Our radio-control flying club wants a tail-sitter VTOL RC aircraft for its open days.
The club workshop will build it by hand, and experienced members will fly and repair it.

1. Quantity: one aircraft a year. We have no money or time for moulds.
2. It stands on its own tail, takes off straight up, hovers, tips over into level flight, and comes back to land on its tail. The pilot needs pitch, roll and yaw control in both kinds of flight.
3. It is flown by hand with our four-channel transmitter, which can mix two channels. No stabilising electronics.
4. It uses our battery packs: three-cell lithium polymer, 11.1 V, 1,250 mAh, 20 x 34 x 62 mm, 85 g, with a two-pole T connector and a four-pole XH balance plug.
5. It uses our four-channel receivers: 13 x 28 x 35 mm, with three-pin plugs at 2.54 mm pitch.
6. Full power is 123 W at 11.1 V, and one pack must last 0.11 hours at that power.
7. On a fresh pack it must lift its own weight with at least a tenth to spare.
8. Ready to fly and standing up, it fits a car boot space 800 mm wide, 350 mm deep and 600 mm high.
9. Flying mass: 550 g at most.
10. Our field is small, so it must hold level flight at 10 m/s or less.
11. It works from damp grass in light wind, and survives a 0.2 m drop onto its tail.
12. One plug makes it dead. That plug must be at least 150 mm from any turning blade.
13. Materials and bought parts should cost no more than €250, without pack, receiver and transmitter. Bought parts must come from ordinary hobby suppliers.

# The design

Heights z are measured from the ground with the aircraft standing. The wing lies in one upright plane and the keel crosses it.

## Hovering on 123 W

I aim for 470 g, which weighs 4.61 N. A 279 mm propeller has a disc of 0.061 m², and an ideal one would hover that weight on 4.61^1.5 / √(2 × 1.225 × 0.061) = 26 W. A 22 x 12 stator outrunner of 710 rpm/V gives 9.55 / 710 × 11.1 A = 0.149 N m, about 0.14 after losses. I estimate 5.8 N of thrust, still to be tested: 1.26 times the weight.

At equal shaft power and efficiency, thrust goes with diameter to the power 2/3. A 229 mm propeller would give 5.1 N, which leaves hardly any slack on the tenth asked. A larger one asks more of a motor already at 11.1 A of its 12 A. The model's load is a 7 N pull. A fresh pack at 12.6 V can bring 5.8 × (12.6 / 11.1)² = 7.5 N, but where the bearer's ends press on the sheet's two skins that is only 7.5 / (2 × 10.5 × 0.4) = 0.9 MPa, and polypropylene yields near 30 MPa.

## One propeller, two crossed sheets

| Question | Chosen | Rejected | Why it loses |
|---|---|---|---|
| Steering in the hover | two elevons and a rudder in the wash | four propellers | needs stabilising electronics |
| | | two propellers, steered by their difference in thrust | second motor and controller to buy; that control goes when the throttle closes |
| Airframe | flat twin-wall sheet | moulded foam | a mould for one aircraft breaks the price |
| | | solid 3 mm polypropylene | 2,700 g/m² × 0.29 m² = 780 g for the wing alone |
| Linkage | pull-pull lines | 1 mm steel pushrods | over 261 mm they buckle at 1.5 N; a stalled servo pushes 6.9 N |

The wing's front is a semicircle of 345 mm radius. With its elevons it has 0.29 m² and weighs about 145 g at 500 g/m². At a lift coefficient of 0.5, level flight needs √(2 × 4.61 / (1.225 × 0.29 × 0.5)) = 7.2 m/s.

Flutes run spanwise. A 5 mm carbon tube with a 3 mm bore lies under the wing at z 315. In a 3 g pull-up each half carries 6.9 N at about 146 mm, so 1.0 N m; if the tube took it all, it would see 94 MPa.

Wing and keel meet in half-lap slots 3.3 mm wide, which line them up without a jig. Two 0.5 mm root plates pass through the keel, and epoxy fillets fill the four corners. The fillets lie on the sheet's corona-treated faces.

## Surfaces that steer at zero airspeed

The wash presses with thrust over disc area, 5.8 / 0.061 = 95 Pa, and narrows to about 99 mm radius. About 0.010 m² of each elevon lies in it. With a flat-plate coefficient of 1.2 and a 62 mm lever, full elevon takes 0.07 N m. An 8 g servo stalls at 0.11 N m.

That decides the hinge. If one flute were opened and the sheet's own 0.2 mm skin left to flex, it would add about 0.06 N m at 35° and stall the servo. A welded polypropylene film, 0.125 mm thick, adds 0.014 N m (1,300 MPa × 0.055 mm⁴ × 0.61 rad / 3.05 mm).

The elevons' inner edges open from 5 mm off centre at the hinge to 29.5 mm at the tail. The rudder swings 30° between them with 1.4 mm to spare.

## Lines that stay taut

The servos sit far forward, at z 386 and 358, to help the balance. Each works its surface through two polyester lines, which don't slacken in damp air.

The hinge lies in one skin, so the horn holes stand 16 mm from it on that side and 19 mm on the other. The servo arm repeats these radii, so each line closes a parallelogram and the ratio is 1:1. The longer arm end passes through the sheet. At full throw its line clears the spar by 1.4 mm; with 16 mm there it would hit.

The rudder's horns stand 70 mm above the wing, so that a raised elevon passes them.

## Holding the motor on thin sheet

A cherry bearer, 72 x 10 x 8 mm, lies in a slot under a 51 mm notch. Its ends reach 10.5 mm behind the sheet on each side, so thrust presses wood against plastic as well as loading glue. A half-lapped post carries the mount's lower lug. Standard 0.5 mm washers under two lugs tilt the motor 0.8° for right thrust.

## Pieces and processes

For one aircraft, every piece we make is cut from stock. Slits 2.2 mm wide and inside corners of 1.1 mm radius suit a 2 mm cutter.

| Piece | Material | Process |
|---|---|---|
| Wing, keel, elevons, rudder | PP twin-wall, 3 mm | strip sawn, outline routed |
| Hinge films | PP, 0.125 mm | laser cut, impulse-welded |
| Bearer, post | cherry | sawn, milled, drilled |
| Horns | PVC angle, 2 mm | sawn on the slant, drilled |
| Horn spacers | PVC | sawn, drilled |
| Doublers, root plates | PVC sheet | milled, since PVC gives off acid fumes under a laser |
| Servo and equipment pads | foam tape | laser cut |
| Spar, cross mount, propeller adapter, propeller, motor, 25 A controller, servos, ties | as sold, but one end of each servo arm is cut back | bought |

## Wires and the one plug

The pack sits beside the keel near the nose, with the receiver opposite. Servo leads run forward and over the bearer through the notch; the throttle lead crosses the keel through a 9 mm hole. The pack's lead loops back to a socket at z 279 to 294, about 210 mm behind the blades. A releasable tie holds this lead on the controller and the keel at z 306, and the socket can't pass it. On loose leads the plug could be thrown to some 40 mm from the blades. Folded forward round the tie, 14 mm of lead, the 15 mm socket and the 9 mm plug reach z 304 + 38 = 342, which is 163 mm short of the blades at z 505. The plug stays free to be pulled at once. Elevon mixing is done in the transmitter.

## Order of assembly and service

1. Weld the hinges with the sheets flat.
2. Set bearer and post, then slide the keel on from the tail.
3. Fit root plates and spar, and lay the epoxy.
4. Screw the motor to its mount, then the mount to the wood.
5. Tape and tie the servos; fit the horns; draw the lines taut.
6. Fit electronics, propeller and, last, the power plug.

The hitch at each servo arm can be undone to tighten a line. A servo comes off once its plug is pulled, its lines undone, its tie cut and its tape peeled. The pack, on hook-and-loop tape, comes off for charging once its own releasable tie and its lead's are open.

## Check against the brief

| Need | Verdict |
|---|---|
| One a year, no moulds | met: every piece is cut from stock or bought |
| Stands on its tail | to be tested: elevons and rudder end at the same height, but with the power off only friction in the servos' gears keeps them straight under the weight |
| Control in hover and level flight | missed for now: as balanced, level flight is slightly unstable; the hover is still to be tested |
| Four channels, no stabiliser | met: two elevons, rudder and throttle take one each |
| Club pack and receiver | met: drawn at 20 x 34 x 62 and 13 x 28 x 35 mm, with their plugs |
| 123 W for 0.11 h | missed: 1.25 Ah / 11.1 A = 0.113 h, before the low-voltage cut-off takes its share; with the usual fifth left in the pack it is 0.8 × 0.113 = 0.09 h. Will the club accept that? |
| A tenth of spare lift | to be tested: 26% estimated |
| 800 x 350 x 600 mm | met as drawn: 690 x 296 x 525 mm; the longer nose and the feet must share the 75 mm of height left |
| 550 g | met: 470 g, or 537 g with all that may still be added |
| 10 m/s or less | to be tested: 7.2 m/s calculated |
| Damp grass, light wind, 0.2 m drop | missed for now: damp does no harm while it stands, since it rests on polypropylene alone and all electrics stay over 100 mm up, but a drop loads the film hinges and lines, and a wind of about 3.5 m/s square on the wing would tip it over as it stands; fixed feet on wing and fin tips, the fin's 340 mm apart against the rounded rudder's 266 mm, must take the drop and raise that to about 3.5 × √(340 / 266) = 4.0 m/s; their section and fixing have to be worked out |
| One plug, 150 mm from blades | met: about 210 mm when plugged in, and 163 mm at the worst, since a tie holds the pack's lead |
| €250 | not costed; cut sheet, one motor and nylon-geared servos serve it; the bought parts are common hobby types, but a list of suppliers and prices has to be drawn up before release |

I accept none of these weak spots:

- **Balance.** I estimate the centre of mass 11 mm behind the neutral point, so level flight is slightly unstable. About 43 g in the nose would only bring it to neutral, and would cut the spare lift from 26% to 15%. With the usual margin of 5% of the 420 mm mean chord, the centre must come 11 + 21 = 32 mm forward, but moving motor, propeller and pack, some 175 g, up by all the 75 mm of height left gives only 175 × 75 / 470 = 28 mm. So a longer nose must go with a wing cut back in front; how far has to be worked out before any flight, with the feet's height and weight counted.
- **Fading lift.** The reserve shrinks as the pack empties, so the pilot must land early. A cell-voltage buzzer on the balance plug must call time while it can still hover; a thrust test sets its level.
- **Motor.** It runs close to its current limit and relies on the wash for cooling. On a fresh pack at 12.6 V, full throttle can take it past that limit, to some 11.1 × (12.6 / 11.1)² = 14 A, so there it is for short bursts at most. A motor rated above 14 A, its weight counted, or a throttle limit for fresh packs has to be worked out; the thrust test must begin on such a pack and show that the motor bears it.
- **No fuse.** The plug is the only disconnect. A fuse must go in the controller's red lead, rated above the fresh pack's current; where it and its holder fit has to be worked out.

The model below has none of this yet:

- Nose, wing front, feet, buzzer, fuse and the motor's remedy hold up its release. Together they may add 67 g, since 5.8 / (1.1 × 9.81) = 0.537 kg, and the feet's share pulls the balance back.
- The club's answer on running time and the list of suppliers and prices must come before release too.

design.py (build123d, millimetres) builds the pieces and their assembly, and ends with product, the parts list, where each made piece names the folder of its shop programs. Part 1 of 2:

FILE: design.py
"""Tail-sitter VTOL model aircraft in twin-wall plastic: one propeller, two elevons and a rudder.

It stands on its tail. The nose is +z, the top with the servos +y, and the aircraft's own left +x.
"""
from functools import cache
from math import acos, atan, cos, degrees, pi, radians, sin, tan

from build123d import *


# Twin-wall polypropylene sheet, corona treated, 500 g/m2
SHEET = 3
FACE = SHEET / 2
FLUTE = 3.25
SKIN, WEB = 0.2, 0.2
SLOT_PLAY = 0.3  # the sheet's thickness strays by 0.15
LAP_SLOT = SHEET + SLOT_PLAY
LAP_Z = 250  # where the half-lap slots of wing and keel meet
SLIT = 2.2
CORNER = 1.1

# The strip is impulse-welded along one flute on each side. A steel bar slid into that flute backs the skin, and a third bar sets the gap.
ELEVON_FLUTES, RUDDER_FLUTES, NOSE_FLUTES = 38, 15, 145
ELEVON_CHORD = ELEVON_FLUTES * FLUTE + WEB
RUDDER_CHORD = RUDDER_FLUTES * FLUTE + WEB
HINGE_GAP = FLUTE - WEB
ELEVON_Z = ELEVON_CHORD + HINGE_GAP / 2
RUDDER_Z = RUDDER_CHORD + HINGE_GAP / 2
HINGE_WIDTH, HINGE_T = 3 * FLUTE + WEB, 0.125
HINGE_OFFSET = FACE + HINGE_T / 2
ELEVON_THROW, RUDDER_THROW = 35, 30

# Wing and elevons
SPAN, CHORD = 690, 500
TIP = SPAN / 2
TIP_CLIP = 39
ELEVON_ROOT, ELEVON_ROOT_AFT = 5, 29.5
NOTCH_WIDTH = 51
NOSE_Z = NOSE_FLUTES * FLUTE + WEB
AERIAL_Z, AERIAL_X = 100.5 * FLUTE + WEB / 2, 299

# Keel, as (height above the wing, z)
KEEL_NOSE, KEEL_BELLY, FIN = 35, 38, 148
KEEL_BROW, KEEL_CANOPY = (48, 436), (60, 382)
KEEL_CREST, KEEL_BACK = (64, 310), (50, 185)
KEEL_CHIN, KEEL_BELLY_END, KEEL_WAIST = 452, 280, (-30, 170)
FIN_SHOULDER, FIN_BLEND, RUDDER_CORNER = (122, 104), 40, 15
LEAD_HOLE, LEAD_HOLES = 9, [(9.5, 445), (-15, 347)]  # each passes a servo plug, 8.1 across its corners

# Spar and root plates
SPAR_D, SPAR_LENGTH, SPAR_Z = 5, 500, 315
SPAR_BORE = 3
PLATE_WIDTH, PLATE_LENGTH, PLATE_T = 23, 51, 0.5
PLATE_Z = (SPAR_Z, 166)
SPAR_Y = -(FACE + PLATE_T + 0.1 + SPAR_D / 2)
BEAD_WIDTH = 4.4

# Motor bearer
BEARER_LENGTH, BEARER_WIDTH, BEARER_DEPTH = 72, 10, 8
POST_REACH, POST_DROP = 28, 0.25  # carries the lower lug and its washer
HALF_LAP, HOUSING = BEARER_DEPTH / 2, BEARER_WIDTH + SLOT_PLAY
PILOT = 2.1

# Epoxy fillets: they bond to the sheets' treated faces, not to the cut edges
ROOT_FILLET, BEARER_FILLET = 2.5, 4
ROOT_FILLET_AFT = ELEVON_Z + 3 * FLUTE

# Cross mount, as sold for this motor
MOUNT_T, MOUNT_D, MOUNT_BORE, MOUNT_BLEND = 3, 27, 7, 2.5
LUG_RADIUS, LUG_WIDTH, LUG_HOLE = 17, 8, 3.2
MOTOR_PITCHES = (16, 19)  # the M3 pattern of 22 mm outrunners
MOTOR_HOLES = [(p / 2 * cos(radians(a)), p / 2 * sin(radians(a))) for a, p in zip((0, 90, 180, 270), MOTOR_PITCHES * 2)]
AIR_HOLE, AIR_RADIUS, LEAD_ANGLE = 4, 10, 225  # cooling air leaves between the lugs, clear of the wood
AIR_HOLES = [(AIR_RADIUS * cos(radians(a)), AIR_RADIUS * sin(radians(a))) for a in (45, 135, 315)]
LUG_HOLES = [(LUG_RADIUS, 0), (-LUG_RADIUS, 0), (0, -LUG_RADIUS), (0, LUG_RADIUS)]
M3_CLEAR, M3_SINK = 3.4, 6.9
WASHER_D, WASHER_T = 7, 0.5
LUG_TIP = LUG_RADIUS + LUG_WIDTH / 2
SIDE_THRUST = atan(WASHER_T / (LUG_TIP + LUG_RADIUS - WASHER_D / 2))

# Outrunner motor, from its back face
MOTOR_D, MOTOR_LENGTH, SHAFT_D, SHAFT_END = 27.7, 26.5, 3.17, 28.5
BASE_FLOOR, BASE_RIM, TUBE_D, TUBE_END = 4, 5.5, 10, 20
RING_FROM, RING_TO, RING_WALL = 6, 20.5, 1
STATOR_D, STATOR_STACK, STATOR_Z, STATOR_TEETH, TOOTH_WIDTH = 22, 12, 7.3, 12, 1.7
COIL_IN, COIL_OUT, COIL_END = 6.3, 10, 1.8
MAGNETS, MAGNET_ARC, AIR_GAP = 14, 19, 0.3
BEARING_D, BEARING_WIDTH = 7.94, 3.57  # inch bearing R2-5
BEARING_Z = (1.4, TUBE_END - BEARING_WIDTH)
CLIP_T, CLIP_GROOVE = 0.6, 2.3
BELL_PLATE, GRUB_D, GRUB_Z = 3.5, 2, 21.7
VENTS, VENT_RADIUS, VENT_WIDTH, VENT_ARC = 3, 9.3, 4, 34

# Bolt-on propeller adapter, as sold for this motor, and propeller
FLANGE_D, FLANGE_T, EDGE = 17, 4.5, 0.3
STUD_D, STUD_PITCH, STUD_PLAIN, STUD_LENGTH, STUD_TIP = 5, 0.8, 8, 19.5, 0.6
RELIEF_D, RELIEF_WIDTH = 3.9, 2
SPIGOT_D, SPIGOT_DEPTH = 3.2, 2.6  # centres on the motor shaft
ADAPTER_RADIUS, M2_CLEAR, M2_HEAD, M2_HEAD_DEPTH = 5.6, 2.2, 4.2, 2.3
ADAPTER_HOLES = [(ADAPTER_RADIUS * cos(radians(a)), ADAPTER_RADIUS * sin(radians(a))) for a in (90, 210, 330)]
PROP_D, PROP_PITCH, HUB_D, HUB_T = 279, 178, 23, 13
PROP_WASHER_T, NUT_T = 1, 4.7
BLADE_LEVEL, ROOT_ANGLE = 7.5, 38
BLADE = [(8, 13, 7), (20, 16.5, 6), (37, 22, 4.2), (55, 23.5, 3.3), (77, 23, 2.7), (96, 20.5, 2.3), (114, 17.5, 1.8), (131, 13.5, 1.3), (137, 10.5, 1), (PROP_D / 2, 5, 0.6)]  # radius, chord, thickness

# Micro servo, from the bottom of its case, about its output shaft
SERVO_LENGTH, SERVO_WIDTH, SERVO_HEIGHT, SERVO_WALL = 22.8, 11.6, 20, 0.8
SERVO_MID = (SERVO_WIDTH - SERVO_LENGTH) / 2
SERVO_SEAM, SERVO_DECK, COLLAR_TOP, SMALL_COLLAR = 3.5, 14.5, 23.5, 5.4
BUSH_D, BUSH_TOP = 7, 24.2
EAR_SPAN, EAR_Z, EAR_T, EAR_PITCH, EAR_HOLE = 31.8, 15.5, 1.6, 27.8, 2
CASE_SCREWS = [(SERVO_MID + x, y) for x in (-10.1, 10.1) for y in (-4.5, 4.5)]
CASE_SCREW_D, CASE_SCREW_LENGTH, CASE_BOSS = 1, 17, 2
LEAD_Z = 2.6
GEAR_CENTRES = 5.4
STAGES = [(9, 45), (10, 44), (10, 35), (9, 27)]  # pinion and wheel, 231 : 1 in all
STAGE_Z = [(14.6, 15.7), (15.9, 16.9), (17.1, 18.4), (19.4, 22.5)]
GEAR_PIN, POT_SHAFT, OUTPUT_D, GEAR_PLAY = 1, 1.2, 4, 0.06
CAN_D, CAN_LENGTH, POT_D, POT_LENGTH = 8, 9.5, 9, 5
SPLINE_TOP, SPLINE_TEETH = 26.7, 16
ARM_Z, ARM_T, ARM_HUB, ARM_TIP, ARM_TAPER = 27, 1.5, 6, 3.4, 11

# Pull-pull lines. Arm and horn holes make a parallelogram on each face, so the ratio is 1 : 1 and neither line slackens.
NEAR_RADIUS = 16
FAR_RADIUS = NEAR_RADIUS + SHEET  # the end of the arm that passes through the sheet is the longer: at full throw its line clears the spar by 1.4
LINE_HOLE, LINE_D = 1, 0.7
ARM_HOLES = (-FAR_RADIUS, *(side * radius for radius in (NEAR_RADIUS, 13, 10, 7) for side in (1, -1)))
KNOT_TURNS, HORN_KNOT_TURNS, HORN_KNOT_HEIGHT = 6, 3, 9

# Servo seats
PAD_T, PAD_SIDE = 1, 20
SERVO_X, SERVO_Z = 13.5, 386
RUDDER_SERVO_Y, RUDDER_SERVO_Z = 8.5, 358
SERVO_LIFT = FACE + PAD_T + SERVO_WIDTH / 2
LINE_X, RUDDER_ARM_Y = SERVO_X + ARM_Z, RUDDER_SERVO_Y + ARM_Z
RUDDER_HORN_Y = 70  # so high that the elevons pass the rudder's horns and lines at any throw, also when the fin leans or bends
ARM_SLOT = (22, 3)
DOUBLER_LENGTH, DOUBLER_WIDTH, DOUBLER_T = 36, 15, 1
TIE_WIDTH, TIE_T, TIE_HEAD, TIE_SLOT = 2.5, 1, (5, 4.7, 3.6), 5
TIE_PITCH = SERVO_LENGTH + TIE_T
TIE_TOOTH, TIE_TOOTH_DEPTH, TIE_RACK = 0.9, 0.2, 1.7
TAPE_AT, TAPE_LENGTH, TAPE_WIDTH, TAPE_T = (12.5, 419), 13, 10, 0.1  # holds the left servo's lead down

# Horns: slices of PVC angle 25 x 20 x 2, sawn on the slant so that the hole stands over the hinge
HORN_T, HORN_HEIGHT, HORN_FRONT, HORN_BACK = 2, 20, 20, 32
FOOT_LENGTH, FOOT_WIDTH, FOOT_SETBACK, FOOT_END = 21.5, 10, 3, 5.5
FOOT_MIDDLE = (HORN_T * tan(radians(HORN_FRONT)) - FOOT_WIDTH) / 2 - FOOT_SETBACK
HORN_HOLE = NEAR_RADIUS - HINGE_T / 2
HORN_SCREWS = (6, 14)
HORN_CLEAR, HORN_PILOT, HORN_SCREW_D = 2.2, 1.6, 2
SPACER_LENGTH, SPACER_WIDTH = 13, 5  # a sawn block in the sheet between the feet, so that the screws don't crush the flutes
SPACER_PITCH, SPACER_X = HORN_SCREWS[1] - HORN_SCREWS[0], sum(HORN_SCREWS) / 2
ELEVON_SPACER, RUDDER_SPACER = LINE_X - HORN_T / 2 + SPACER_X, RUDDER_HORN_Y + HORN_T / 2 - SPACER_X
SPACER_SLOT = (SPACER_LENGTH + 1.5 * CORNER, SPACER_WIDTH + SLOT_PLAY, CORNER)

# Battery, receiver and speed controller
GEAR_Y = -4
BATTERY, BATTERY_Z, BATTERY_EDGE, WRAP = (20, 34, 62), 418.5, 2, 0.3
CELL = (6.2, 31, 56)
FASTENER = (2, 20, 50)
BATTERY_X = FACE + 2 * FASTENER[0] + BATTERY[0] / 2
RECEIVER, RECEIVER_Z, RECEIVER_WALL = (13, 28, 35), 423.5, 0.8
RECEIVER_X = -FACE - PAD_T - RECEIVER[0] / 2
PIN_PITCH, PIN, PIN_LENGTH, CHANNELS = 2.54, 0.64, 6, 4  # the standard three-pin servo plug
PLUG, SOCKET_X, SOCKET_Z = (14, 2.5, 7.7), 0.5, -12.5
CRYSTAL, CRYSTAL_Z = (12, 8, 3.6), 7.5
BOARD_T = 1
STRAP_WIDTH, STRAP_T, STRAP_Z, STRAP_HEAD = 4.8, 1.3, 423, (8, 5.6, 7.9)
CONTROLLER, CONTROLLER_Y, CONTROLLER_Z, CONTROLLER_TIE_Z = (5.5, 23, 30), -20.5, 315, 324
CONTROLLER_X = FACE + PAD_T + CONTROLLER[0] / 2
CAPACITOR, CAPACITOR_Y = (5, 10), 7.5
LEAD_TIE_AT = (10.7, -26, 306)  # holds the pack's lead on the controller, just ahead of its socket
POWER_PLUG, SOCKET_LENGTH, POWER_AT, CONTACT = (7, 12, 9), 15, (13, -26, 279), (3.5, 0.8, 16)
CONTACTS = [Pos(0, 3), Pos(0, -2.5) * Rot(0, 0, 90)]
PLUG_PIVOT, PLUG_SWING, PLUG_PUSH = (31, -26, 209), 125, 10  # the plug hangs free; its lead bends about one point to reach the socket
BALANCE_PLUG, BALANCE_PITCH, BALANCE_POLES, BALANCE_AT = (4.1, 12.3, 7.5), 2.5, 4, (13, -31, 367)  # JST XH, the standard of 3S chargers
BULLET_D, BULLET_PIN, BULLET_LENGTH, BULLET_PITCH, BULLET_AT = 3.6, (2, 6), 9, 4, (7, -16, 365)

UP = (Align.CENTER, Align.CENTER, Align.MIN)
DOWN = (Align.CENTER, Align.CENTER, Align.MAX)
SERVO_SEATS = [(side * (SERVO_X + SERVO_HEIGHT / 2), SERVO_Z - SERVO_MID) for side in (1, -1)]
RUDDER_SEAT = (RUDDER_SERVO_Y + SERVO_HEIGHT / 2, RUDDER_SERVO_Z - SERVO_MID)


# Airframe. Sheet pieces lie flat: flutes along x, y toward the nose.

def flute_numbers(outline):
    """The flutes that cross an outline, counted from the trailing edge."""
    box = outline.bounding_box()
    return range(int(box.min.Y / FLUTE + 0.01), int((box.max.Y - WEB) / FLUTE + 0.99))


def twin_wall(outline):
    with BuildPart() as sheet:
        extrude(outline, amount=FACE, both=True)
        with BuildSketch(Plane.YZ):
            with Locations([((k + 0.5) * FLUTE + WEB / 2, 0) for k in flute_numbers(outline)]):
                Rectangle(FLUTE - WEB, SHEET - 2 * SKIN)
        extrude(amount=SPAN, both=True, mode=Mode.SUBTRACT)
    return sheet.part


def corners_near(sketch, points):
    return [sketch.vertices().sort_by_distance(point)[0] for point in points]


@cache
def wing_outline():
    aft = ELEVON_Z + HINGE_GAP / 2
    with BuildSketch() as outline:
        with BuildLine():
            Polyline((-TIP, CHORD - TIP), (-TIP, aft), (TIP, aft), (TIP, CHORD - TIP))
            ThreePointArc((TIP, CHORD - TIP), (0, CHORD), (-TIP, CHORD - TIP))
        make_face()
        with Locations((0, CHORD)):
            Rectangle(NOTCH_WIDTH, 2 * (CHORD - NOSE_Z), mode=Mode.SUBTRACT)
        with Locations((0, NOSE_Z - BEARER_DEPTH / 2)):
            RectangleRounded(BEARER_LENGTH + 2 * CORNER, BEARER_DEPTH + SLOT_PLAY, CORNER, mode=Mode.SUBTRACT)
        with Locations((0, 0)):
            SlotCenterToCenter(2 * LAP_Z, LAP_SLOT, rotation=90, mode=Mode.SUBTRACT)
        with Locations((LINE_X, SERVO_Z), (-LINE_X, SERVO_Z)):
            SlotOverall(*ARM_SLOT, rotation=90, mode=Mode.SUBTRACT)
        with Locations(SERVO_SEATS), GridLocations(0, TIE_PITCH, 1, 2):
            SlotOverall(TIE_SLOT, SLIT, mode=Mode.SUBTRACT)
    return outline.sketch


def elevon_outline():
    with BuildSketch() as outline:
        Polygon((ELEVON_ROOT_AFT, 0), (TIP - TIP_CLIP, 0), (TIP, TIP_CLIP), (TIP, ELEVON_CHORD), (ELEVON_ROOT, ELEVON_CHORD), align=None)
        with Locations((ELEVON_SPACER, ELEVON_Z + FOOT_MIDDLE)):
            RectangleRounded(*SPACER_SLOT, mode=Mode.SUBTRACT)
    return outline.sketch


@cache
def keel_outline():
    aft, seat = RUDDER_Z + HINGE_GAP / 2, NOSE_Z - BEARER_DEPTH
    side, lower_shoulder = BEARER_WIDTH / 2 + CORNER, (-FIN_SHOULDER[0], FIN_SHOULDER[1])
    with BuildSketch() as outline:
        with BuildLine():
            Polyline(KEEL_BACK, FIN_SHOULDER, (FIN, aft), (-FIN, aft), lower_shoulder, KEEL_WAIST, (-KEEL_BELLY, KEEL_BELLY_END),
                     (-KEEL_BELLY, KEEL_CHIN), (-POST_REACH, seat), (side, seat), (side, NOSE_Z), (KEEL_NOSE, NOSE_Z))
            ThreePointArc((KEEL_NOSE, NOSE_Z), KEEL_BROW, KEEL_CANOPY)
            ThreePointArc(KEEL_CANOPY, KEEL_CREST, KEEL_BACK)
        make_face()
        fillet(corners_near(outline, [KEEL_BACK, FIN_SHOULDER, lower_shoulder, KEEL_WAIST]), FIN_BLEND)
        fillet(corners_near(outline, [(side, seat)]), CORNER)
        with Locations((0, CHORD)):
            SlotCenterToCenter(2 * (CHORD - LAP_Z), LAP_SLOT, rotation=90, mode=Mode.SUBTRACT)
        with Locations([(SLIT / 2 - FACE - PLATE_T - SLOT_PLAY, z) for z in PLATE_Z]):
            SlotCenterToCenter(PLATE_LENGTH, SLIT, rotation=90, mode=Mode.SUBTRACT)
        with Locations((SPAR_Y / 2 - FACE / 2, SPAR_Z)):
            SlotCenterToCenter(-SPAR_Y - FACE, SPAR_D + 2 * SLOT_PLAY, mode=Mode.SUBTRACT)
        with Locations((RUDDER_ARM_Y, RUDDER_SERVO_Z)):
            SlotOverall(*ARM_SLOT, rotation=90, mode=Mode.SUBTRACT)
        with Locations(RUDDER_SEAT), GridLocations(0, TIE_PITCH, 1, 2):
            SlotOverall(TIE_SLOT, SLIT, mode=Mode.SUBTRACT)
        with Locations((CONTROLLER_Y, LEAD_TIE_AT[2])), GridLocations(CONTROLLER[1] + TIE_T, 0, 2, 1):
            SlotOverall(STRAP_WIDTH + SLIT, SLIT, rotation=90, mode=Mode.SUBTRACT)
        with Locations((CONTROLLER_Y, CONTROLLER_TIE_Z)), GridLocations(CONTROLLER[1] + TIE_T, 0, 2, 1):
            SlotOverall(TIE_SLOT, SLIT, rotation=90, mode=Mode.SUBTRACT)
        with Locations((GEAR_Y / 2 - FACE / 4, STRAP_Z)):
            RectangleRounded(-GEAR_Y, STRAP_WIDTH + 2 * CORNER, CORNER, mode=Mode.SUBTRACT)
        with Locations(LEAD_HOLES):
            Circle(LEAD_HOLE / 2, mode=Mode.SUBTRACT)
    return outline.sketch


def rudder_outline():
    with BuildSketch() as outline:
        Rectangle(2 * FIN, RUDDER_CHORD, align=(Align.CENTER, Align.MIN))
        fillet(outline.vertices().group_by(Axis.Y)[0], RUDDER_CORNER)
        with Locations((RUDDER_SPACER, RUDDER_Z + FOOT_MIDDLE)):
            RectangleRounded(*SPACER_SLOT, mode=Mode.SUBTRACT)
    return outline.sketch


def make_wing():
    return twin_wall(wing_outline())


@cache
def make_elevon():
    return twin_wall(elevon_outline())


def make_keel():
    return twin_wall(keel_outline())


def make_rudder():
    return twin_wall(rudder_outline())


def hinge_outline(start, end, spacer):
    """An unbroken strip along the hinge line. Its tab lies under the horn's foot, where the spacer locates it and the screws clamp it."""
    with BuildSketch() as outline:
        with Locations(((start + end) / 2, 0)):
            Rectangle(end - start, HINGE_WIDTH)
        with Locations((spacer, 0)):
            Rectangle(FOOT_LENGTH, FOOT_SETBACK + FOOT_WIDTH, align=(Align.CENTER, Align.MAX))
        fillet([v for v in outline.vertices() if abs(v.X - spacer) < FOOT_LENGTH], 2)
        with Locations((spacer, FOOT_MIDDLE)):
            RectangleRounded(*SPACER_SLOT, mode=Mode.SUBTRACT)
    return outline.sketch


def elevon_hinge_outline():
    return hinge_outline(ELEVON_ROOT + 1, TIP, ELEVON_SPACER)


def rudder_hinge_outline():
    return hinge_outline(3 - FIN, FIN - 3, RUDDER_SPACER)


def make_elevon_hinge():
    with BuildPart() as hinge:
        extrude(elevon_hinge_outline(), amount=HINGE_T / 2, both=True)
    return hinge.part


def make_rudder_hinge():
    with BuildPart() as hinge:
        extrude(rudder_hinge_outline(), amount=HINGE_T / 2, both=True)
    return hinge.part


def make_spar():
    with BuildPart() as spar:
        Cylinder(SPAR_D / 2, SPAR_LENGTH)
        Cylinder(SPAR_BORE / 2, SPAR_LENGTH, mode=Mode.SUBTRACT)
    return spar.part


def make_spar_fillet():
    """The epoxy that beds the spar on the wing and on the front root plate."""
    with BuildPart() as bead:
        with Locations((0, -SPAR_Y - FACE, 0)):
            Box(BEAD_WIDTH, SPAR_D / 2, SPAR_LENGTH, align=(Align.CENTER, Align.MAX, Align.CENTER))
            Box(BEAD_WIDTH, PLATE_T, PLATE_WIDTH, align=(Align.CENTER, Align.MAX, Align.CENTER), mode=Mode.SUBTRACT)
        Cylinder(SPAR_D / 2 + 0.02, SPAR_LENGTH, mode=Mode.SUBTRACT)
    return bead.part


def root_plate_outline():
    with BuildSketch() as outline:
        RectangleRounded(PLATE_WIDTH, PLATE_LENGTH, 0.5)
    return outline.sketch


def make_root_plate():
    with BuildPart() as plate:
        extrude(root_plate_outline(), amount=PLATE_T)
    return plate.part


def make_bearer():
    with BuildPart() as bearer:
        Box(BEARER_LENGTH, BEARER_WIDTH, BEARER_DEPTH, align=UP)
        Box(HOUSING, BEARER_WIDTH, HALF_LAP, align=UP, mode=Mode.SUBTRACT)
        with Locations(LUG_HOLES[:2]):
            Hole(PILOT / 2)
    return bearer.part


def make_bearer_post():
    with BuildPart() as post:
        with Locations((0, BEARER_WIDTH / 2)):
            Box(BEARER_WIDTH, POST_REACH + BEARER_WIDTH / 2, BEARER_DEPTH - POST_DROP, align=(Align.CENTER, Align.MAX, Align.MIN))
        with Locations((0, 0, HALF_LAP)):
            Box(BEARER_WIDTH, BEARER_WIDTH, HALF_LAP, align=UP, mode=Mode.SUBTRACT)
        with Locations(LUG_HOLES[2]):
            Hole(PILOT / 2)
    return post.part


def make_root_fillet():
    """The epoxy in the four corners between wing and keel, round the bearer and beside its post."""
    seat, half = NOSE_Z - BEARER_DEPTH, BEARER_WIDTH / 2
    with BuildPart() as epoxy:
        with BuildSketch(Plane.XY.offset(ROOT_FILLET_AFT)):
            RegularPolygon(SHEET + ROOT_FILLET, 4)
            Rectangle(SHEET + 2 * ROOT_FILLET, SHEET + 2 * ROOT_FILLET, mode=Mode.INTERSECT)
        extrude(amount=seat - ROOT_FILLET_AFT)
        for y, leg in ((-half, 0), (-FACE, BEARER_FILLET), (FACE, BEARER_FILLET), (half, 0)):
            with BuildSketch(Plane.XZ.offset(y)):
                with Locations((0, seat + BEARER_DEPTH / 2)):
                    Rectangle(BEARER_LENGTH + 2 * leg, BEARER_DEPTH + 2 * leg)
        loft(ruled=True)
        with BuildSketch(Plane.XZ):
            Polygon((-half, seat), (-FACE, seat - BEARER_FILLET), (FACE, seat - BEARER_FILLET), (half, seat), align=None)
        extrude(amount=POST_REACH)
        extrude(IN_WING[0] * wing_outline(), amount=FACE, both=True, mode=Mode.SUBTRACT)
        extrude(IN_KEEL * keel_outline(), amount=FACE, both=True, mode=Mode.SUBTRACT)
        for flute in (seat // FLUTE, NOSE_Z // FLUTE):
            with Locations((0, 0, flute * FLUTE + WEB)):
                Box(BEARER_LENGTH, SHEET - 2 * SKIN, FLUTE - WEB, align=UP)  # keys into the flutes that the bearer's slot opens
        with Locations((0, 0, seat)):
            Box(BEARER_LENGTH, BEARER_WIDTH, BEARER_DEPTH, align=UP, mode=Mode.SUBTRACT)
        with Locations((0, 0, NOSE_Z)):
            Box(NOTCH_WIDTH, BEARER_WIDTH, BEARER_DEPTH, align=UP, mode=Mode.SUBTRACT)
        with Locations([(0, -FACE - PLATE_T / 2, z) for z in PLATE_Z]):
            Box(PLATE_WIDTH, PLATE_T, PLATE_LENGTH, mode=Mode.SUBTRACT)
        with Locations((0, SPAR_Y, SPAR_Z)):
            Box(PLATE_WIDTH, -2 * (SPAR_Y + FACE), SPAR_D + 2 * SLOT_PLAY, mode=Mode.SUBTRACT)
        with Locations((0, GEAR_Y, STRAP_Z)):
            Box(PLATE_WIDTH, 2 * (STRAP_T + SLOT_PLAY), STRAP_WIDTH + 2 * CORNER, mode=Mode.SUBTRACT)  # the equipment tie stays free
    return epoxy.part


# Propeller drive

def make_cross_mount():
    with BuildPart() as mount:
        with BuildSketch() as outline:
            Circle(MOUNT_D / 2)
            for turn in (0, 90):
                SlotCenterToCenter(2 * LUG_RADIUS, LUG_WIDTH, rotation=turn)
            fillet([v for v in outline.vertices() if abs(Vector(v).length - MOUNT_D / 2) < 0.01], MOUNT_BLEND)
        extrude(amount=MOUNT_T)
        Hole(MOUNT_BORE / 2)
        with Locations(LUG_HOLES):
            Hole(LUG_HOLE / 2)
        with Locations(AIR_HOLES):
            Hole(AIR_HOLE / 2)
        with Locations([Location((x, y, 0), (180, 0, 0)) for x, y in MOTOR_HOLES]):
            CounterSinkHole(M3_CLEAR / 2, M3_SINK / 2, counter_sink_angle=90)
    return mount.part


def turned(*profile):
    """A solid of revolution about z from (radius, z) corners."""
    with BuildPart() as body:
        with BuildSketch(Plane.XZ):
            with BuildLine():
                Polyline(*profile, close=True)
            make_face()
        revolve(axis=Axis.Z)
    return body.part


def make_motor_base():
    r, seat = MOTOR_D / 2, BEARING_D / 2
    shoulder = BEARING_Z[0] + BEARING_WIDTH
    with BuildPart() as base:
        add(turned((seat, 0), (r - 1.5, 0), (r, 1.5), (r, BASE_RIM), (r - 1.5, BASE_RIM), (r - 1.5, BASE_FLOOR), (TUBE_D / 2, BASE_FLOOR), (TUBE_D / 2, TUBE_END),
                   (seat, TUBE_END), (seat, BEARING_Z[1]), (seat - 0.7, BEARING_Z[1]), (seat - 0.7, shoulder), (seat, shoulder)))
        with Locations(MOTOR_HOLES):
            Hole(1.5)
        with Locations(AIR_HOLES):
            Hole(AIR_HOLE / 2)
        with Locations(Rot(0, 0, LEAD_ANGLE) * Pos(r, 0, BASE_RIM)):
            Box(10, 7, 7, mode=Mode.SUBTRACT)  # way out for the three leads
    return base.part


def make_motor_stator():
    with BuildPart() as stator:
        with BuildSketch(Plane.XY.offset(STATOR_Z)):
            Circle(STATOR_D / 2)
            Circle(COIL_OUT + 0.4, mode=Mode.SUBTRACT)
            with PolarLocations(STATOR_D / 2, STATOR_TEETH, 180 / STATOR_TEETH):
                Rectangle(3, 1.2, mode=Mode.SUBTRACT)
            with PolarLocations((COIL_IN + COIL_OUT) / 2, STATOR_TEETH):
                Rectangle(COIL_OUT - COIL_IN + 1.2, TOOTH_WIDTH)
            Circle(COIL_IN - 0.1)
            Circle(TUBE_D / 2, mode=Mode.SUBTRACT)
        extrude(amount=STATOR_STACK)
    return stator.part


def make_motor_windings():
    middle, slope = STATOR_Z + STATOR_STACK / 2, tan(pi / STATOR_TEETH)
    with BuildPart() as coil:
        for radius in (COIL_IN, COIL_OUT):
            with BuildSketch(Plane.YZ.offset(radius)):
                with Locations((0, middle)):
                    SlotOverall(STATOR_STACK + 2 * COIL_END, 2 * radius * slope - 0.3, rotation=90)
        loft()
        with Locations((0, 0, middle)):
            Box(STATOR_D, TOOTH_WIDTH, STATOR_STACK, mode=Mode.SUBTRACT)
    with BuildPart() as windings:
        with PolarLocations(0, STATOR_TEETH):
            add(coil.part)
        with BuildSketch(Plane.XY.offset(STATOR_Z - COIL_END - 0.5)):
            Circle(COIL_OUT - 0.6)
            Circle(COIL_OUT - 2, mode=Mode.SUBTRACT)
        extrude(amount=1)  # the links between the coils
    return windings.part


def make_motor_bearing():
    with BuildPart() as bearing:
        Cylinder(BEARING_D / 2, BEARING_WIDTH, align=UP)
        Hole(SHAFT_D / 2 + 0.02)
        for z in (0, BEARING_WIDTH):
            with BuildSketch(Plane.XY.offset(z)):
                Circle(BEARING_D / 2 - 0.7)
                Circle(SHAFT_D / 2 + 0.7, mode=Mode.SUBTRACT)
            extrude(amount=0.2, both=True, mode=Mode.SUBTRACT)  # shields
    return bearing.part


def make_motor_shaft():
    r, groove = SHAFT_D / 2, BEARING_Z[0] - 0.05
    with BuildPart() as shaft:
        add(turned((0, 0.1), (r, 0.1), (r, groove - CLIP_T), (CLIP_GROOVE / 2, groove - CLIP_T), (CLIP_GROOVE / 2, groove), (r, groove),
                   (r, SHAFT_END - EDGE), (r - EDGE, SHAFT_END), (0, SHAFT_END)))
        with Locations((r, 0, GRUB_Z)):
            Box(0.6, SHAFT_D, GRUB_D + 0.6, mode=Mode.SUBTRACT)  # flat for the grub screw
    return shaft.part


def make_motor_circlip():
    with BuildPart() as clip:
        with BuildSketch(Plane.XY.offset(BEARING_Z[0] - 0.05 - CLIP_T)):
            Circle(3)
            Circle(CLIP_GROOVE / 2, mode=Mode.SUBTRACT)
            Rectangle(4, CLIP_GROOVE - 0.4, align=(Align.MIN, Align.CENTER), mode=Mode.SUBTRACT)
        extrude(amount=CLIP_T)
    return clip.part


def make_motor_grub_screw():
    with BuildPart() as grub:
        with BuildSketch(Plane.YZ.offset(SHAFT_D / 2 - 0.3)):
            with Locations((0, GRUB_Z)):
                Circle(GRUB_D / 2)
        extrude(amount=2.6)
    return grub.part


def make_motor_bell():
    r, inside, roof = MOTOR_D / 2, MOTOR_D / 2 - RING_WALL, MOTOR_LENGTH - BELL_PLATE
    with BuildPart() as bell:
        add(turned((SHAFT_D / 2, TUBE_END + 0.1), (2.2, TUBE_END + 0.1), (4, RING_TO), (4, roof), (inside - 3, roof), (inside - 1, RING_TO), (inside - 1, RING_TO - 1), (inside, RING_TO - 1),
                   (inside, RING_TO), (r, RING_TO), (r, RING_TO + 0.8), (FLANGE_D / 2 + 0.5, MOTOR_LENGTH), (SHAFT_D / 2, MOTOR_LENGTH)))
        with BuildSketch(Plane.XY.offset(RING_TO)):
            for k in range(VENTS):
                SlotArc(Edge.make_circle(VENT_RADIUS, start_angle=k * 360 / VENTS - VENT_ARC / 2, end_angle=k * 360 / VENTS + VENT_ARC / 2), VENT_WIDTH)
        extrude(amount=MOTOR_LENGTH, mode=Mode.SUBTRACT)
        with Locations(ADAPTER_HOLES):
            Hole(1)
        with BuildSketch(Plane.YZ):
            with Locations((0, GRUB_Z)):
                Circle(GRUB_D / 2)
        extrude(amount=4.5, mode=Mode.SUBTRACT)
    return bell.part


def make_motor_flux_ring():
    with BuildPart() as ring:
        with BuildSketch(Plane.XY.offset(RING_FROM)):
            Circle(MOTOR_D / 2)
            Circle(MOTOR_D / 2 - RING_WALL, mode=Mode.SUBTRACT)
        extrude(amount=RING_TO - RING_FROM)
    return ring.part


@cache
def make_motor_magnet():
    inside = STATOR_D / 2 + AIR_GAP
    with BuildPart() as magnet:
        with BuildSketch(Plane.XZ):
            with Locations((inside, STATOR_Z)):
                Rectangle(MOTOR_D / 2 - RING_WALL - inside, STATOR_STACK, align=Align.MIN)
        revolve(axis=Axis.Z, revolution_arc=MAGNET_ARC)
    return magnet.part


def make_propeller_adapter():
    r, stud, relief, end = FLANGE_D / 2, STUD_D / 2, FLANGE_T + STUD_PLAIN, FLANGE_T + STUD_LENGTH
    with BuildPart() as adapter:
        add(turned((0, 0), (r, 0), (r, FLANGE_T - EDGE), (r - EDGE, FLANGE_T), (stud, FLANGE_T), (stud, relief), (RELIEF_D / 2, relief), (RELIEF_D / 2, relief + RELIEF_WIDTH),
                   (stud, relief + RELIEF_WIDTH), (stud, end - STUD_TIP), (stud - STUD_TIP, end), (0, end)))
        Cylinder(SPIGOT_D / 2, SPIGOT_DEPTH, align=UP, mode=Mode.SUBTRACT)
        with Locations([(x, y, FLANGE_T) for x, y in ADAPTER_HOLES]):
            CounterBoreHole(M2_CLEAR / 2, M2_HEAD / 2, M2_HEAD_DEPTH)
    return adapter.part


def make_propeller():
    """11 x 7 in, turning anticlockwise as seen from the front."""
    with BuildPart() as blade:
        for radius, chord, thick in BLADE:
            angle = min(degrees(atan(PROP_PITCH / (2 * pi * radius))), ROOT_ANGLE)
            nose, tail = (0.45 * chord, 0), (-0.55 * chord, 0)
            with BuildSketch(Plane.YZ.offset(radius).shift_origin((radius, 0, BLADE_LEVEL)).rotated((angle, 0, 0))):
                with BuildLine():
                    Spline(nose, (0.38 * chord, 0.4 * thick), (0.12 * chord, 0.68 * thick), (-0.25 * chord, 0.48 * thick), tail)
                    Spline(tail, (-0.25 * chord, -0.2 * thick), (0.12 * chord, -0.32 * thick), (0.38 * chord, -0.25 * thick), nose)
                make_face()
        loft()
    with BuildPart() as propeller:
        Cylinder(HUB_D / 2, HUB_T, align=UP)
        fillet(propeller.edges().filter_by(GeomType.CIRCLE), 0.8)
        with PolarLocations(0, 2):
            add(blade.part)
        Hole(STUD_D / 2 + 0.05)
    return propeller.part


# Servo

def spur(stage, wheel, facing):
    """The pinion or the wheel of a stage; toward its mate stands a tooth (facing 0) or a gap (facing 180)."""
    teeth, module = STAGES[stage][wheel], 2 * GEAR_CENTRES / sum(STAGES[stage])
    pitch = module * teeth / 2
    base, root, tip = pitch * cos(radians(20)), pitch - 1.25 * module, pitch + module

    def flank(radius, k, side):
        pressure = acos(min(base / radius, 1))
        half = 0.46 * pi / teeth + tan(radians(20)) - radians(20) - tan(pressure) + pressure
        angle = (2 * k + bool(facing)) * pi / teeth + radians(facing) + side * half
        return radius * cos(angle), radius * sin(angle)

    edges = []
    for k in range(teeth):
        edges += [Edge.make_three_point_arc(flank(root, k, -1), flank(pitch, k, -1), flank(tip, k, -1)), Edge.make_line(flank(tip, k, -1), flank(tip, k, 1)),
                  Edge.make_three_point_arc(flank(tip, k, 1), flank(pitch, k, 1), flank(root, k, 1)), Edge.make_line(flank(root, k, 1), flank(root, k + 1, -1))]
    return Face(Wire(edges))


def cluster_gear(stage, facing, bore):
    """The wheel of one stage, moulded with the pinion of the next."""
    low, high = STAGE_Z[stage]
    with BuildPart() as gear:
        extrude(Pos(0, 0, low) * spur(stage, 1, facing[0]), amount=high - low)
        extrude(Pos(0, 0, high) * spur(stage + 1, 0, facing[1]), amount=STAGE_Z[stage + 1][1] + 0.1 - high)
        Hole((bore + GEAR_PLAY) / 2)
    return gear.part


@cache
def make_servo_first_gear():
    return cluster_gear(0, (180, 0), GEAR_PIN)


@cache
def make_servo_second_gear():
    return cluster_gear(1, (180, 180), POT_SHAFT)


@cache
def make_servo_third_gear():
    return cluster_gear(2, (0, 0), GEAR_PIN)


def spline_outline():
    with BuildSketch() as outline:
        Circle(OUTPUT_D / 2)
        with PolarLocations(OUTPUT_D / 2, SPLINE_TEETH):
            RegularPolygon(0.3, 4, mode=Mode.SUBTRACT)
    return outline.sketch


@cache
def make_servo_output():
    """Output gear, spline and potentiometer shaft."""
    low, high = STAGE_Z[3]
    with BuildPart() as output:
        extrude(Pos(0, 0, low) * spur(3, 1, 180), amount=high - low)
        with Locations((0, 0, high)):
            Cylinder(OUTPUT_D / 2, BUSH_TOP + 0.2 - high, align=UP)
        extrude(Pos(0, 0, high) * spline_outline(), amount=SPLINE_TOP - high)
        with Locations((0, 0, low)):
            Cylinder(POT_SHAFT / 2, low - SERVO_DECK + POT_LENGTH - 1, align=DOWN)
        with Locations((0, 0, SPLINE_TOP)):
            Hole(0.8, 3.5)
    return output.part


def make_servo_rotor():
    """Armature, shaft and pinion."""
    low, high = STAGE_Z[0]
    top = SERVO_DECK - SERVO_WALL
    with BuildPart() as rotor:
        extrude(Pos(0, 0, low) * spur(0, 0, 0), amount=high - low)
        with Locations((0, 0, top - CAN_LENGTH)):
            Cylinder(GEAR_PIN / 2, low - top + CAN_LENGTH, align=UP)
        with Locations((0, 0, top - CAN_LENGTH / 2)):
            Cylinder(CAN_D / 2 - 1.4, CAN_LENGTH - 1.8)
    return rotor.part


def make_servo_motor():
    with BuildPart() as can:
        with Locations((0, 0, SERVO_DECK - SERVO_WALL - CAN_LENGTH / 2)):
            Cylinder(CAN_D / 2, CAN_LENGTH)
            Cylinder(CAN_D / 2 - 1.2, CAN_LENGTH - 1.6, mode=Mode.SUBTRACT)
        Hole((GEAR_PIN + GEAR_PLAY) / 2)
    return can.part


def make_servo_potentiometer():
    with BuildPart() as pot:
        with Locations((0, 0, SERVO_DECK - SERVO_WALL)):
            Cylinder(POT_D / 2, POT_LENGTH, align=DOWN)
            Hole((POT_SHAFT + GEAR_PLAY) / 2, POT_LENGTH - 1.5)
        with Locations((-2, 0, SERVO_WALL + BOARD_T)), GridLocations(0, PIN_PITCH, 1, 3):
            Box(PIN, PIN, SERVO_DECK - POT_LENGTH - 2 * SERVO_WALL - BOARD_T, align=UP)  # terminals
    return pot.part


def make_servo_board():
    with BuildPart() as board:
        with Locations((SERVO_MID, 0, SERVO_WALL)):
            Box(SERVO_LENGTH - 5, SERVO_WIDTH - 2 * SERVO_WALL - 0.2, BOARD_T, align=UP)
        with Locations((SERVO_MID - 2, 0, SERVO_WALL + BOARD_T)):
            Box(5, 4, 1.4, align=UP)  # amplifier
            with Locations((-4.5, 0)), GridLocations(0, 3, 1, 3):
                Box(2, 1.2, 0.9, align=UP)
    return board.part


def make_servo_gear_pin():
    with BuildPart() as pin:
        with Locations((0, 0, SERVO_DECK - SERVO_WALL)):
            Cylinder(GEAR_PIN / 2, COLLAR_TOP - SERVO_DECK + SERVO_WALL / 2, align=UP)
    return pin.part


def case_section(low, high, floor=0, roof=0):
    """A length of the servo's case, with its four screw bosses."""
    with BuildPart() as section:
        with BuildSketch(Plane.XY.offset(low)):
            with Locations((SERVO_MID, 0)):
                RectangleRounded(SERVO_LENGTH, SERVO_WIDTH, SERVO_WALL)
        extrude(amount=high - low)
        chamfer(section.edges().filter_by(Plane.XY), 0.2)
        with BuildSketch(Plane.XY.offset(low + floor)):
            with Locations((SERVO_MID, 0)):
                Rectangle(SERVO_LENGTH - 2 * SERVO_WALL, SERVO_WIDTH - 2 * SERVO_WALL)
            with Locations(CASE_SCREWS):
                Circle(CASE_BOSS / 2, mode=Mode.SUBTRACT)
        extrude(amount=high - low - floor - roof, mode=Mode.SUBTRACT)
        with Locations(CASE_SCREWS):
            Cylinder(CASE_SCREW_D / 2, CASE_SCREW_LENGTH, align=UP, mode=Mode.SUBTRACT)
    return section.part


@cache
def make_servo_bottom():
    with BuildPart() as bottom:
        add(case_section(0, SERVO_SEAM, floor=SERVO_WALL))
        with Locations(CASE_SCREWS):
            Cylinder(CASE_BOSS / 2 - 0.2, 0.6, align=UP, mode=Mode.SUBTRACT)
        with Locations((SERVO_WIDTH / 2, 0, LEAD_Z)):
            Box(3, 4, 2 * (SERVO_SEAM - LEAD_Z), mode=Mode.SUBTRACT)  # way out for the lead
    return bottom.part


@cache
def make_servo_case():
    with BuildPart() as case:
        add(case_section(SERVO_SEAM, SERVO_DECK, roof=SERVO_WALL))
        for x, d in ((0, POT_SHAFT + GEAR_PLAY), (-GEAR_CENTRES, GEAR_PIN), (-2 * GEAR_CENTRES, 3)):
            with Locations((x, 0)):
                Hole(d / 2)
    return case.part


@cache
def make_servo_top():
    with BuildPart() as top:
        add(case_section(SERVO_DECK, SERVO_HEIGHT, roof=SERVO_WALL))
        with BuildSketch(Plane.XY.offset(EAR_Z)):
            with Locations((SERVO_MID, 0)):
                RectangleRounded(EAR_SPAN, SERVO_WIDTH - 0.4, SERVO_WALL)
                Rectangle(SERVO_LENGTH - SERVO_WALL, SERVO_WIDTH, mode=Mode.SUBTRACT)
                with PolarLocations(EAR_PITCH / 2, 2):
                    Circle(EAR_HOLE / 2, mode=Mode.SUBTRACT)
                    Rectangle(EAR_HOLE * 2, EAR_HOLE / 2, align=(Align.MIN, Align.CENTER), mode=Mode.SUBTRACT)
        extrude(amount=EAR_T)
        for wall, mode in ((0.25, Mode.ADD), (SERVO_WALL + 0.1, Mode.SUBTRACT)):
            with BuildSketch(Plane.XY.offset(SERVO_HEIGHT - SERVO_WALL)):
                Circle(SERVO_WIDTH / 2 - wall)
                with Locations((-GEAR_CENTRES, 0)):
                    Circle(SMALL_COLLAR / 2 + 0.1 - wall)
            extrude(amount=COLLAR_TOP - SERVO_HEIGHT + SERVO_WALL * (mode == Mode.ADD), mode=mode)
        fillet(top.edges().group_by(Axis.Z)[-1], 0.5)
        with Locations((0, 0, COLLAR_TOP)):
            Cylinder(BUSH_D / 2, BUSH_TOP - COLLAR_TOP, align=UP)
        Hole((OUTPUT_D + GEAR_PLAY) / 2)
        with Locations((-GEAR_CENTRES, 0, COLLAR_TOP - SERVO_WALL / 2)):
            Cylinder(GEAR_PIN / 2, SERVO_WALL, align=DOWN, mode=Mode.SUBTRACT)
    return top.part


def make_servo_case_screw():
    with BuildPart() as screw:
        Cylinder(CASE_SCREW_D / 2, CASE_SCREW_LENGTH, align=UP)
        Cylinder(CASE_BOSS / 2 - 0.25, 0.6, align=UP)
        Box(CASE_BOSS, 0.25, 0.6, mode=Mode.SUBTRACT)
    return screw.part


@cache
def make_servo_arm():
    """The long double arm, with its near end cut back by one hole."""
    low = BUSH_TOP + 0.3
    edge = [(ARM_TIP / 2, -FAR_RADIUS), (ARM_TIP / 2, -ARM_TAPER), (ARM_HUB / 2 - 0.4, 0), (ARM_TIP / 2, ARM_TAPER), (ARM_TIP / 2, NEAR_RADIUS)]
    with BuildPart() as arm:
        with BuildSketch(Plane.XY.offset(ARM_Z)):
            Polygon(*edge, *((-x, y) for x, y in reversed(edge)), align=None)
            with Locations((0, NEAR_RADIUS), (0, -FAR_RADIUS)):
                Circle(ARM_TIP / 2)
            with Locations([(0, y) for y in ARM_HOLES]):
                Circle(LINE_HOLE / 2, mode=Mode.SUBTRACT)
        extrude(amount=ARM_T / 2, both=True)
        with Locations((0, 0, low)):
            Cylinder(ARM_HUB / 2, ARM_Z + ARM_T / 2 - low, align=UP)
        extrude(Pos(0, 0, low) * spline_outline(), amount=SPLINE_TOP - low, mode=Mode.SUBTRACT)
        Hole(0.9)
    return arm.part


def make_line_knot():
    """The line is wound round the end of a servo arm, inward from its hole; undoing this hitch lets it be drawn taut again."""
    with BuildPart() as knot:
        for k in range(KNOT_TURNS):
            with BuildSketch(Plane.XZ.offset(k * LINE_D)):
                RectangleRounded(ARM_TIP + 2.2 - k % 2 / 2, ARM_T + 2.2 - k % 2 / 2, 1.3)
                Rectangle(ARM_TIP + 0.1, ARM_T, mode=Mode.SUBTRACT)
            extrude(amount=LINE_D / 2, both=True)
        with Locations(Location((0, -2 * LINE_D, ARM_T / 2 + 0.6), (0, 35, 0))):
            Cylinder(LINE_D / 2 - 0.02, 5, align=UP)  # the tail
    return knot.part


def pan_screw(d, length, head, height, blunt=False):
    """Pan head with a cross recess; the head bears on z = 0."""
    end, taper = (0.35 * d, 0.15 * d) if blunt else (0.1 * d, 0.8 * d)
    with BuildPart() as screw:
        Cylinder(head / 2, height, align=UP)
        fillet(screw.edges().sort_by(Axis.Z)[-1], height / 2)
        add(turned((0, -length), (end, -length), (d / 2, taper - length), (d / 2, 0), (0, 0)))
        with Locations((0, 0, height)), PolarLocations(0, 2, angular_range=180):
            Box(head / 2, d / 5, height, mode=Mode.SUBTRACT)
    return screw.part


def make_servo_arm_screw():
    return pan_screw(1.6, 4.4, 3.4, 1)


# Servo seats and horns

def pad_outline():
    with BuildSketch() as outline:
        RectangleRounded(PAD_SIDE, PAD_SIDE, 1)
    return outline.sketch


def make_foam_pad():
    with BuildPart() as pad:
        extrude(pad_outline(), amount=PAD_T)
    return pad.part


def doubler_outline():
    with BuildSketch() as outline:
        RectangleRounded(DOUBLER_LENGTH, DOUBLER_WIDTH, 1)
        with GridLocations(TIE_PITCH, 0, 2, 1):
            SlotOverall(TIE_SLOT, SLIT, rotation=90, mode=Mode.SUBTRACT)
    return outline.sketch


def make_doubler():
    with BuildPart() as doubler:
        extrude(doubler_outline(), amount=DOUBLER_T)
    return doubler.part


def small_tie(length, below, above):
    """A tie drawn shut round a case, through the sheet whose face is z = 0, with its tail cut off."""
    with BuildPart() as tie:
        with Locations((length / 2 - 0.5, 0, above + 0.3)):
            Box(*TIE_HEAD, align=UP)
        fillet(tie.edges(), 0.6)
        with BuildSketch(Plane.XZ):
            with Locations((0, (above - below) / 2)):
                RectangleRounded(length + 2 * TIE_T, above + below + 2 * TIE_T, TIE_T + 0.1)
                RectangleRounded(length, above + below, 0.1, mode=Mode.SUBTRACT)
        extrude(amount=TIE_WIDTH / 2, both=True)
        with BuildSketch(Plane.XZ):  # ratchet teeth
            with Locations((0, above / 2)), GridLocations(length + 2 * TIE_T, TIE_TOOTH, 2, int(above / TIE_TOOTH)):
                Rectangle(2 * TIE_TOOTH_DEPTH, TIE_TOOTH / 2)
            with Locations((-TIE_HEAD[0] / 2, above + TIE_T)), GridLocations(TIE_TOOTH, 0, int((length - TIE_HEAD[0]) / TIE_TOOTH) - 1, 1):
                Rectangle(TIE_TOOTH / 2, 2 * TIE_TOOTH_DEPTH)
        extrude(amount=TIE_RACK / 2, both=True, mode=Mode.SUBTRACT)
    return tie.part


def make_servo_tie():
    return small_tie(SERVO_LENGTH, SHEET + DOUBLER_T, PAD_T + SERVO_WIDTH)


def make_controller_tie():
    return small_tie(CONTROLLER[1], SHEET, PAD_T + CONTROLLER[0])


def make_lead_tape():
    """Stuck to the wing on both sides of the lead."""
    arch = [(-TAPE_LENGTH / 2, 0), (-3, 0), (-1, 4.2), (1, 4.2), (3, 0), (TAPE_LENGTH / 2, 0)]
    with BuildPart() as tape:
        with BuildSketch():
            Polygon(*arch, *((x + TAPE_T * (1 if x > 0 else -1), y + TAPE_T) for x, y in reversed(arch)), align=None)
        extrude(amount=TAPE_WIDTH / 2, both=True)
    return tape.part


def horn_edges(height):
    """The blade's back and front edge at a height over the sheet, measured forward from the hinge line."""
    return height * tan(radians(HORN_BACK)) - FOOT_SETBACK - FOOT_WIDTH, height * tan(radians(HORN_FRONT)) - FOOT_SETBACK


def horn(hand, screw_hole):
    (heel, toe), (back, front) = horn_edges(0), horn_edges(HORN_HEIGHT)
    with BuildPart() as piece:
        with BuildSketch(Plane.YZ):
            Polygon(*[(hand * s, h) for s, h in ((heel, 0), (toe, 0), (front, HORN_HEIGHT), (back, HORN_HEIGHT))][::hand], align=None)
        extrude(amount=FOOT_LENGTH)
        with Locations((HORN_T, 0, HORN_T)):
            Box(FOOT_LENGTH, 4 * FOOT_WIDTH, HORN_HEIGHT, align=(Align.MIN, Align.CENTER, Align.MIN), mode=Mode.SUBTRACT)
        with BuildSketch():
            with Locations((FOOT_LENGTH - FOOT_END, hand * FOOT_MIDDLE)):
                Rectangle(2 * FOOT_END, 4 * FOOT_END, align=(Align.MIN, Align.CENTER))
                Circle(FOOT_END, mode=Mode.SUBTRACT)
        extrude(amount=HORN_T, mode=Mode.SUBTRACT)
        with Locations([(x, hand * FOOT_MIDDLE) for x in HORN_SCREWS]):
            Hole(screw_hole / 2)
        with Locations(Location((0, 0, HORN_HOLE), (0, 90, 0))):
            Hole(LINE_HOLE / 2)
    return piece.part


def make_plain_horn():
    return horn(-1, HORN_CLEAR)


def make_threaded_horn():
    """The other hand; the screws form their threads in the spacer and in this one, and line the two up while their cement sets."""
    return horn(1, HORN_PILOT)


def make_horn_spacer():
    with BuildPart() as spacer:
        Box(SPACER_LENGTH, SPACER_WIDTH, SHEET, align=UP)
        with GridLocations(SPACER_PITCH, 0, 2, 1):
            Hole(HORN_PILOT / 2)
    return spacer.part

def make_horn_knot():
    """The line passes through the horn's hole and is tied round the blade; glue only locks the knot."""
    with BuildPart() as knot:
        for k in range(HORN_KNOT_TURNS):
            height = HORN_KNOT_HEIGHT + k * LINE_D
            back, front = horn_edges(height)[0], horn_edges(height + LINE_D)[1]
            with BuildSketch(Plane.XY.offset(height)):
                with Locations((0, (back + front) / 2)):
                    RectangleRounded(HORN_T + 2 * LINE_D, front - back + 2 * LINE_D, LINE_D)
                    Rectangle(HORN_T, front - back, mode=Mode.SUBTRACT)
            extrude(amount=LINE_D)
        with BuildSketch(Plane.XZ):
            with Locations((0, HORN_KNOT_HEIGHT + LINE_D)):
                RectangleRounded(HORN_T + 2 * LINE_D, HORN_HOLE - HORN_KNOT_HEIGHT - LINE_D / 2, LINE_D / 2, align=(Align.CENTER, Align.MIN))
                Rectangle(HORN_T, HORN_HOLE - HORN_KNOT_HEIGHT - 1.5 * LINE_D, align=(Align.CENTER, Align.MIN), mode=Mode.SUBTRACT)
        extrude(amount=LINE_D / 2, both=True)
    return knot.part


def make_horn_screw():
    """Its blunt end lies flush with the far foot."""
    return pan_screw(HORN_SCREW_D, SHEET + 2 * HORN_T, 3.6, 1.4, blunt=True)


# Battery, receiver and speed controller, each about its own middle

def make_battery_wrap():
    with BuildPart() as wrap:
        Box(*BATTERY)
        fillet(wrap.edges(), BATTERY_EDGE)
        with BuildSketch():
            RectangleRounded(BATTERY[0] - 2 * WRAP, BATTERY[1] - 2 * WRAP, BATTERY_EDGE)
        extrude(amount=BATTERY[2] / 2 - 1, both=True, mode=Mode.SUBTRACT)
        with Locations((0, 0, -BATTERY[2] / 2)):
            Box(10, 20, 4, mode=Mode.SUBTRACT)  # way out for the leads
    return wrap.part


def make_battery_cells():
    """Three pouch cells, taped face to face."""
    with BuildPart() as cells:
        with BuildSketch(Plane.XY.offset(BATTERY[2] / 2 - 1)):
            with GridLocations(CELL[0], 0, 3, 1):
                RectangleRounded(*CELL[:2], 1.5)
        extrude(amount=-CELL[2])
        with Locations((0, 0, BATTERY[2] / 2 - 1 - CELL[2])), GridLocations(CELL[0], CELL[1] / 2, 3, 2):
            Box(0.4, 5, 2, align=DOWN)  # tabs
    return cells.part


def make_battery_tab_board():
    with BuildPart() as board:
        with Locations((0, 0, BATTERY[2] / 2 - 3 - CELL[2])):
            Box(3 * CELL[0] - 1, CELL[1] - 2, BOARD_T, align=DOWN)
    return board.part


def make_fastener_pad():
    with BuildPart() as pad:
        Box(*FASTENER)
    return pad.part


def make_receiver_case():
    with BuildPart() as case:
        Box(*RECEIVER)
        fillet(case.edges(), RECEIVER_WALL)
        Box(*(size - 2 * RECEIVER_WALL for size in RECEIVER), mode=Mode.SUBTRACT)
        with Locations((-RECEIVER[0] / 2, 0, SOCKET_Z)):
            Box(4, CHANNELS * PIN_PITCH + 0.3, PLUG[2] + 0.3, mode=Mode.SUBTRACT)
        with Locations((-RECEIVER[0] / 2, 0, CRYSTAL_Z)):
            Box(4, CRYSTAL[1] + 0.2, CRYSTAL[2] + 0.2, mode=Mode.SUBTRACT)
        with Locations((-3, 8, RECEIVER[2] / 2)):
            Hole(0.8, 2)  # way out for the aerial
    return case.part


def make_receiver_board():
    back = RECEIVER[0] / 2 - RECEIVER_WALL
    with BuildPart() as board:
        with BuildSketch(Plane.YZ.offset(back)):
            Rectangle(RECEIVER[1] - 2 * RECEIVER_WALL, RECEIVER[2] - 2 * RECEIVER_WALL)
        extrude(amount=-BOARD_T)
        with BuildSketch(Plane.YZ.offset(back - BOARD_T)):
            with Locations((0, SOCKET_Z)):
                Rectangle(CHANNELS * PIN_PITCH, 3 * PIN_PITCH)  # header
            with Locations((0, CRYSTAL_Z)):
                Rectangle(*CRYSTAL[1:])  # crystal socket
            with GridLocations(18, 9, 2, 2):
                Rectangle(6, 6)  # tuning coils and filters
        extrude(amount=SOCKET_X - back + BOARD_T)
        with BuildSketch(Plane.YZ.offset(back - BOARD_T)):
            with Locations((0, -1.5)):
                Rectangle(9, 4)  # decoder
        extrude(amount=-1.5)
        with BuildSketch(Plane.YZ.offset(SOCKET_X)):
            with Locations((0, SOCKET_Z)), GridLocations(PIN_PITCH, PIN_PITCH, CHANNELS, 3):
                Rectangle(PIN, PIN)
        extrude(amount=-PIN_LENGTH)
    return board.part


def make_receiver_crystal():
    with BuildPart() as crystal:
        with BuildSketch(Plane.YZ.offset(SOCKET_X)):
            with Locations((0, CRYSTAL_Z)):
                RectangleRounded(*CRYSTAL[1:], 1)
        extrude(amount=-CRYSTAL[0])
    return crystal.part


def make_servo_plug():
    with BuildPart() as plug:
        Box(*PLUG, align=(Align.MAX, Align.CENTER, Align.CENTER))
        chamfer(plug.edges().filter_by(Axis.X).group_by(Axis.Y)[0], 0.5)  # keys it against reversal
        with BuildSketch(Plane.YZ):
            with GridLocations(0, PIN_PITCH, 1, 3):
                Rectangle(PIN, PIN)
        extrude(amount=-PIN_LENGTH - 1, mode=Mode.SUBTRACT)
    return plug.part


def make_controller_sleeve():
    with BuildPart() as sleeve:
        with BuildSketch():
            RectangleRounded(*CONTROLLER[:2], 1)
            RectangleRounded(CONTROLLER[0] - 2 * WRAP, CONTROLLER[1] - 2 * WRAP, 1 - WRAP, mode=Mode.SUBTRACT)
        extrude(amount=CONTROLLER[2] / 2, both=True)
    return sleeve.part


def make_controller_board():
    reach = CONTROLLER[0] / 2 - WRAP
    with BuildPart() as board:
        Box(BOARD_T, CONTROLLER[1] - 2 * WRAP, CONTROLLER[2] - 1)
        with BuildSketch(Plane.YZ):
            with GridLocations(6.5, 8, 3, 2):
                Rectangle(5, 6)  # the three-phase bridge
        extrude(amount=reach)
        with BuildSketch(Plane.YZ):
            with GridLocations(0, 10, 1, 2):
                Rectangle(7, 7)  # processor and 5 V regulator
        extrude(amount=-reach)
    return board.part


def make_controller_capacitor():
    with BuildPart() as capacitor:
        with Locations((0, 0, -1)):
            Cylinder(CAPACITOR[0] / 2, CAPACITOR[1], align=DOWN)
        with GridLocations(0, 2, 1, 2):
            Cylinder(0.3, 1, align=DOWN)  # leads
    return capacitor.part


def make_equipment_tie():
    """Round battery, keel and receiver, and back through the keel's root."""
    right, left = BATTERY_X + BATTERY[0] / 2, RECEIVER_X - RECEIVER[0] / 2
    belly = GEAR_Y - BATTERY[1]
    with BuildPart() as tie:
        with Locations((right - STRAP_HEAD[0] / 2 + STRAP_T, belly - STRAP_HEAD[1] / 2 - 0.3)):
            Box(*STRAP_HEAD)
        fillet(tie.edges(), 0.8)
        with BuildSketch() as loop:
            Polygon((right, GEAR_Y), (left, GEAR_Y), (left, GEAR_Y - RECEIVER[1]), (-FACE - 0.3, belly), (right, belly), align=None)
            bundle = fillet(loop.vertices(), RECEIVER_WALL)
            offset(amount=STRAP_T)
            add(bundle, mode=Mode.SUBTRACT)
        extrude(amount=STRAP_WIDTH / 2, both=True)
        with Locations((right - STRAP_HEAD[0] - 1, belly - STRAP_HEAD[1] + 0.8)):
            Box(6, STRAP_T, STRAP_WIDTH - 1)  # release tab
    return tie.part


def make_lead_tie():
    """Round keel, controller and the pack's lead. The socket can't pass it, so the plug stays away from the blades."""
    low, high = CONTROLLER_Y - CONTROLLER[1] / 2, CONTROLLER_Y + CONTROLLER[1] / 2
    case, crest, middle = CONTROLLER_X + CONTROLLER[0] / 2, LEAD_TIE_AT[0] + SLEEVE_D / 2 + 0.1, LEAD_TIE_AT[1]
    with BuildPart() as tie:
        with Locations((-FACE - 0.3 - STRAP_HEAD[1] / 2, CONTROLLER_Y)):
            Box(STRAP_HEAD[1], STRAP_HEAD[0], STRAP_HEAD[2])
        fillet(tie.edges(), 0.8)
        with BuildSketch() as loop:
            Polygon((crest, middle + 1.5), (case, high), (-FACE, high), (-FACE, low), (case, low), (crest, middle - 1.5), align=None)
            bundle = fillet(loop.vertices(), 0.5)
            offset(amount=STRAP_T)
            add(bundle, mode=Mode.SUBTRACT)
        extrude(amount=STRAP_WIDTH / 2, both=True)
        with Locations((-FACE - STRAP_HEAD[1] + 0.8, CONTROLLER_Y + STRAP_HEAD[0] / 2 + 2.3)):
            Box(STRAP_T, 6, STRAP_WIDTH - 1)  # release tab
    return tie.part
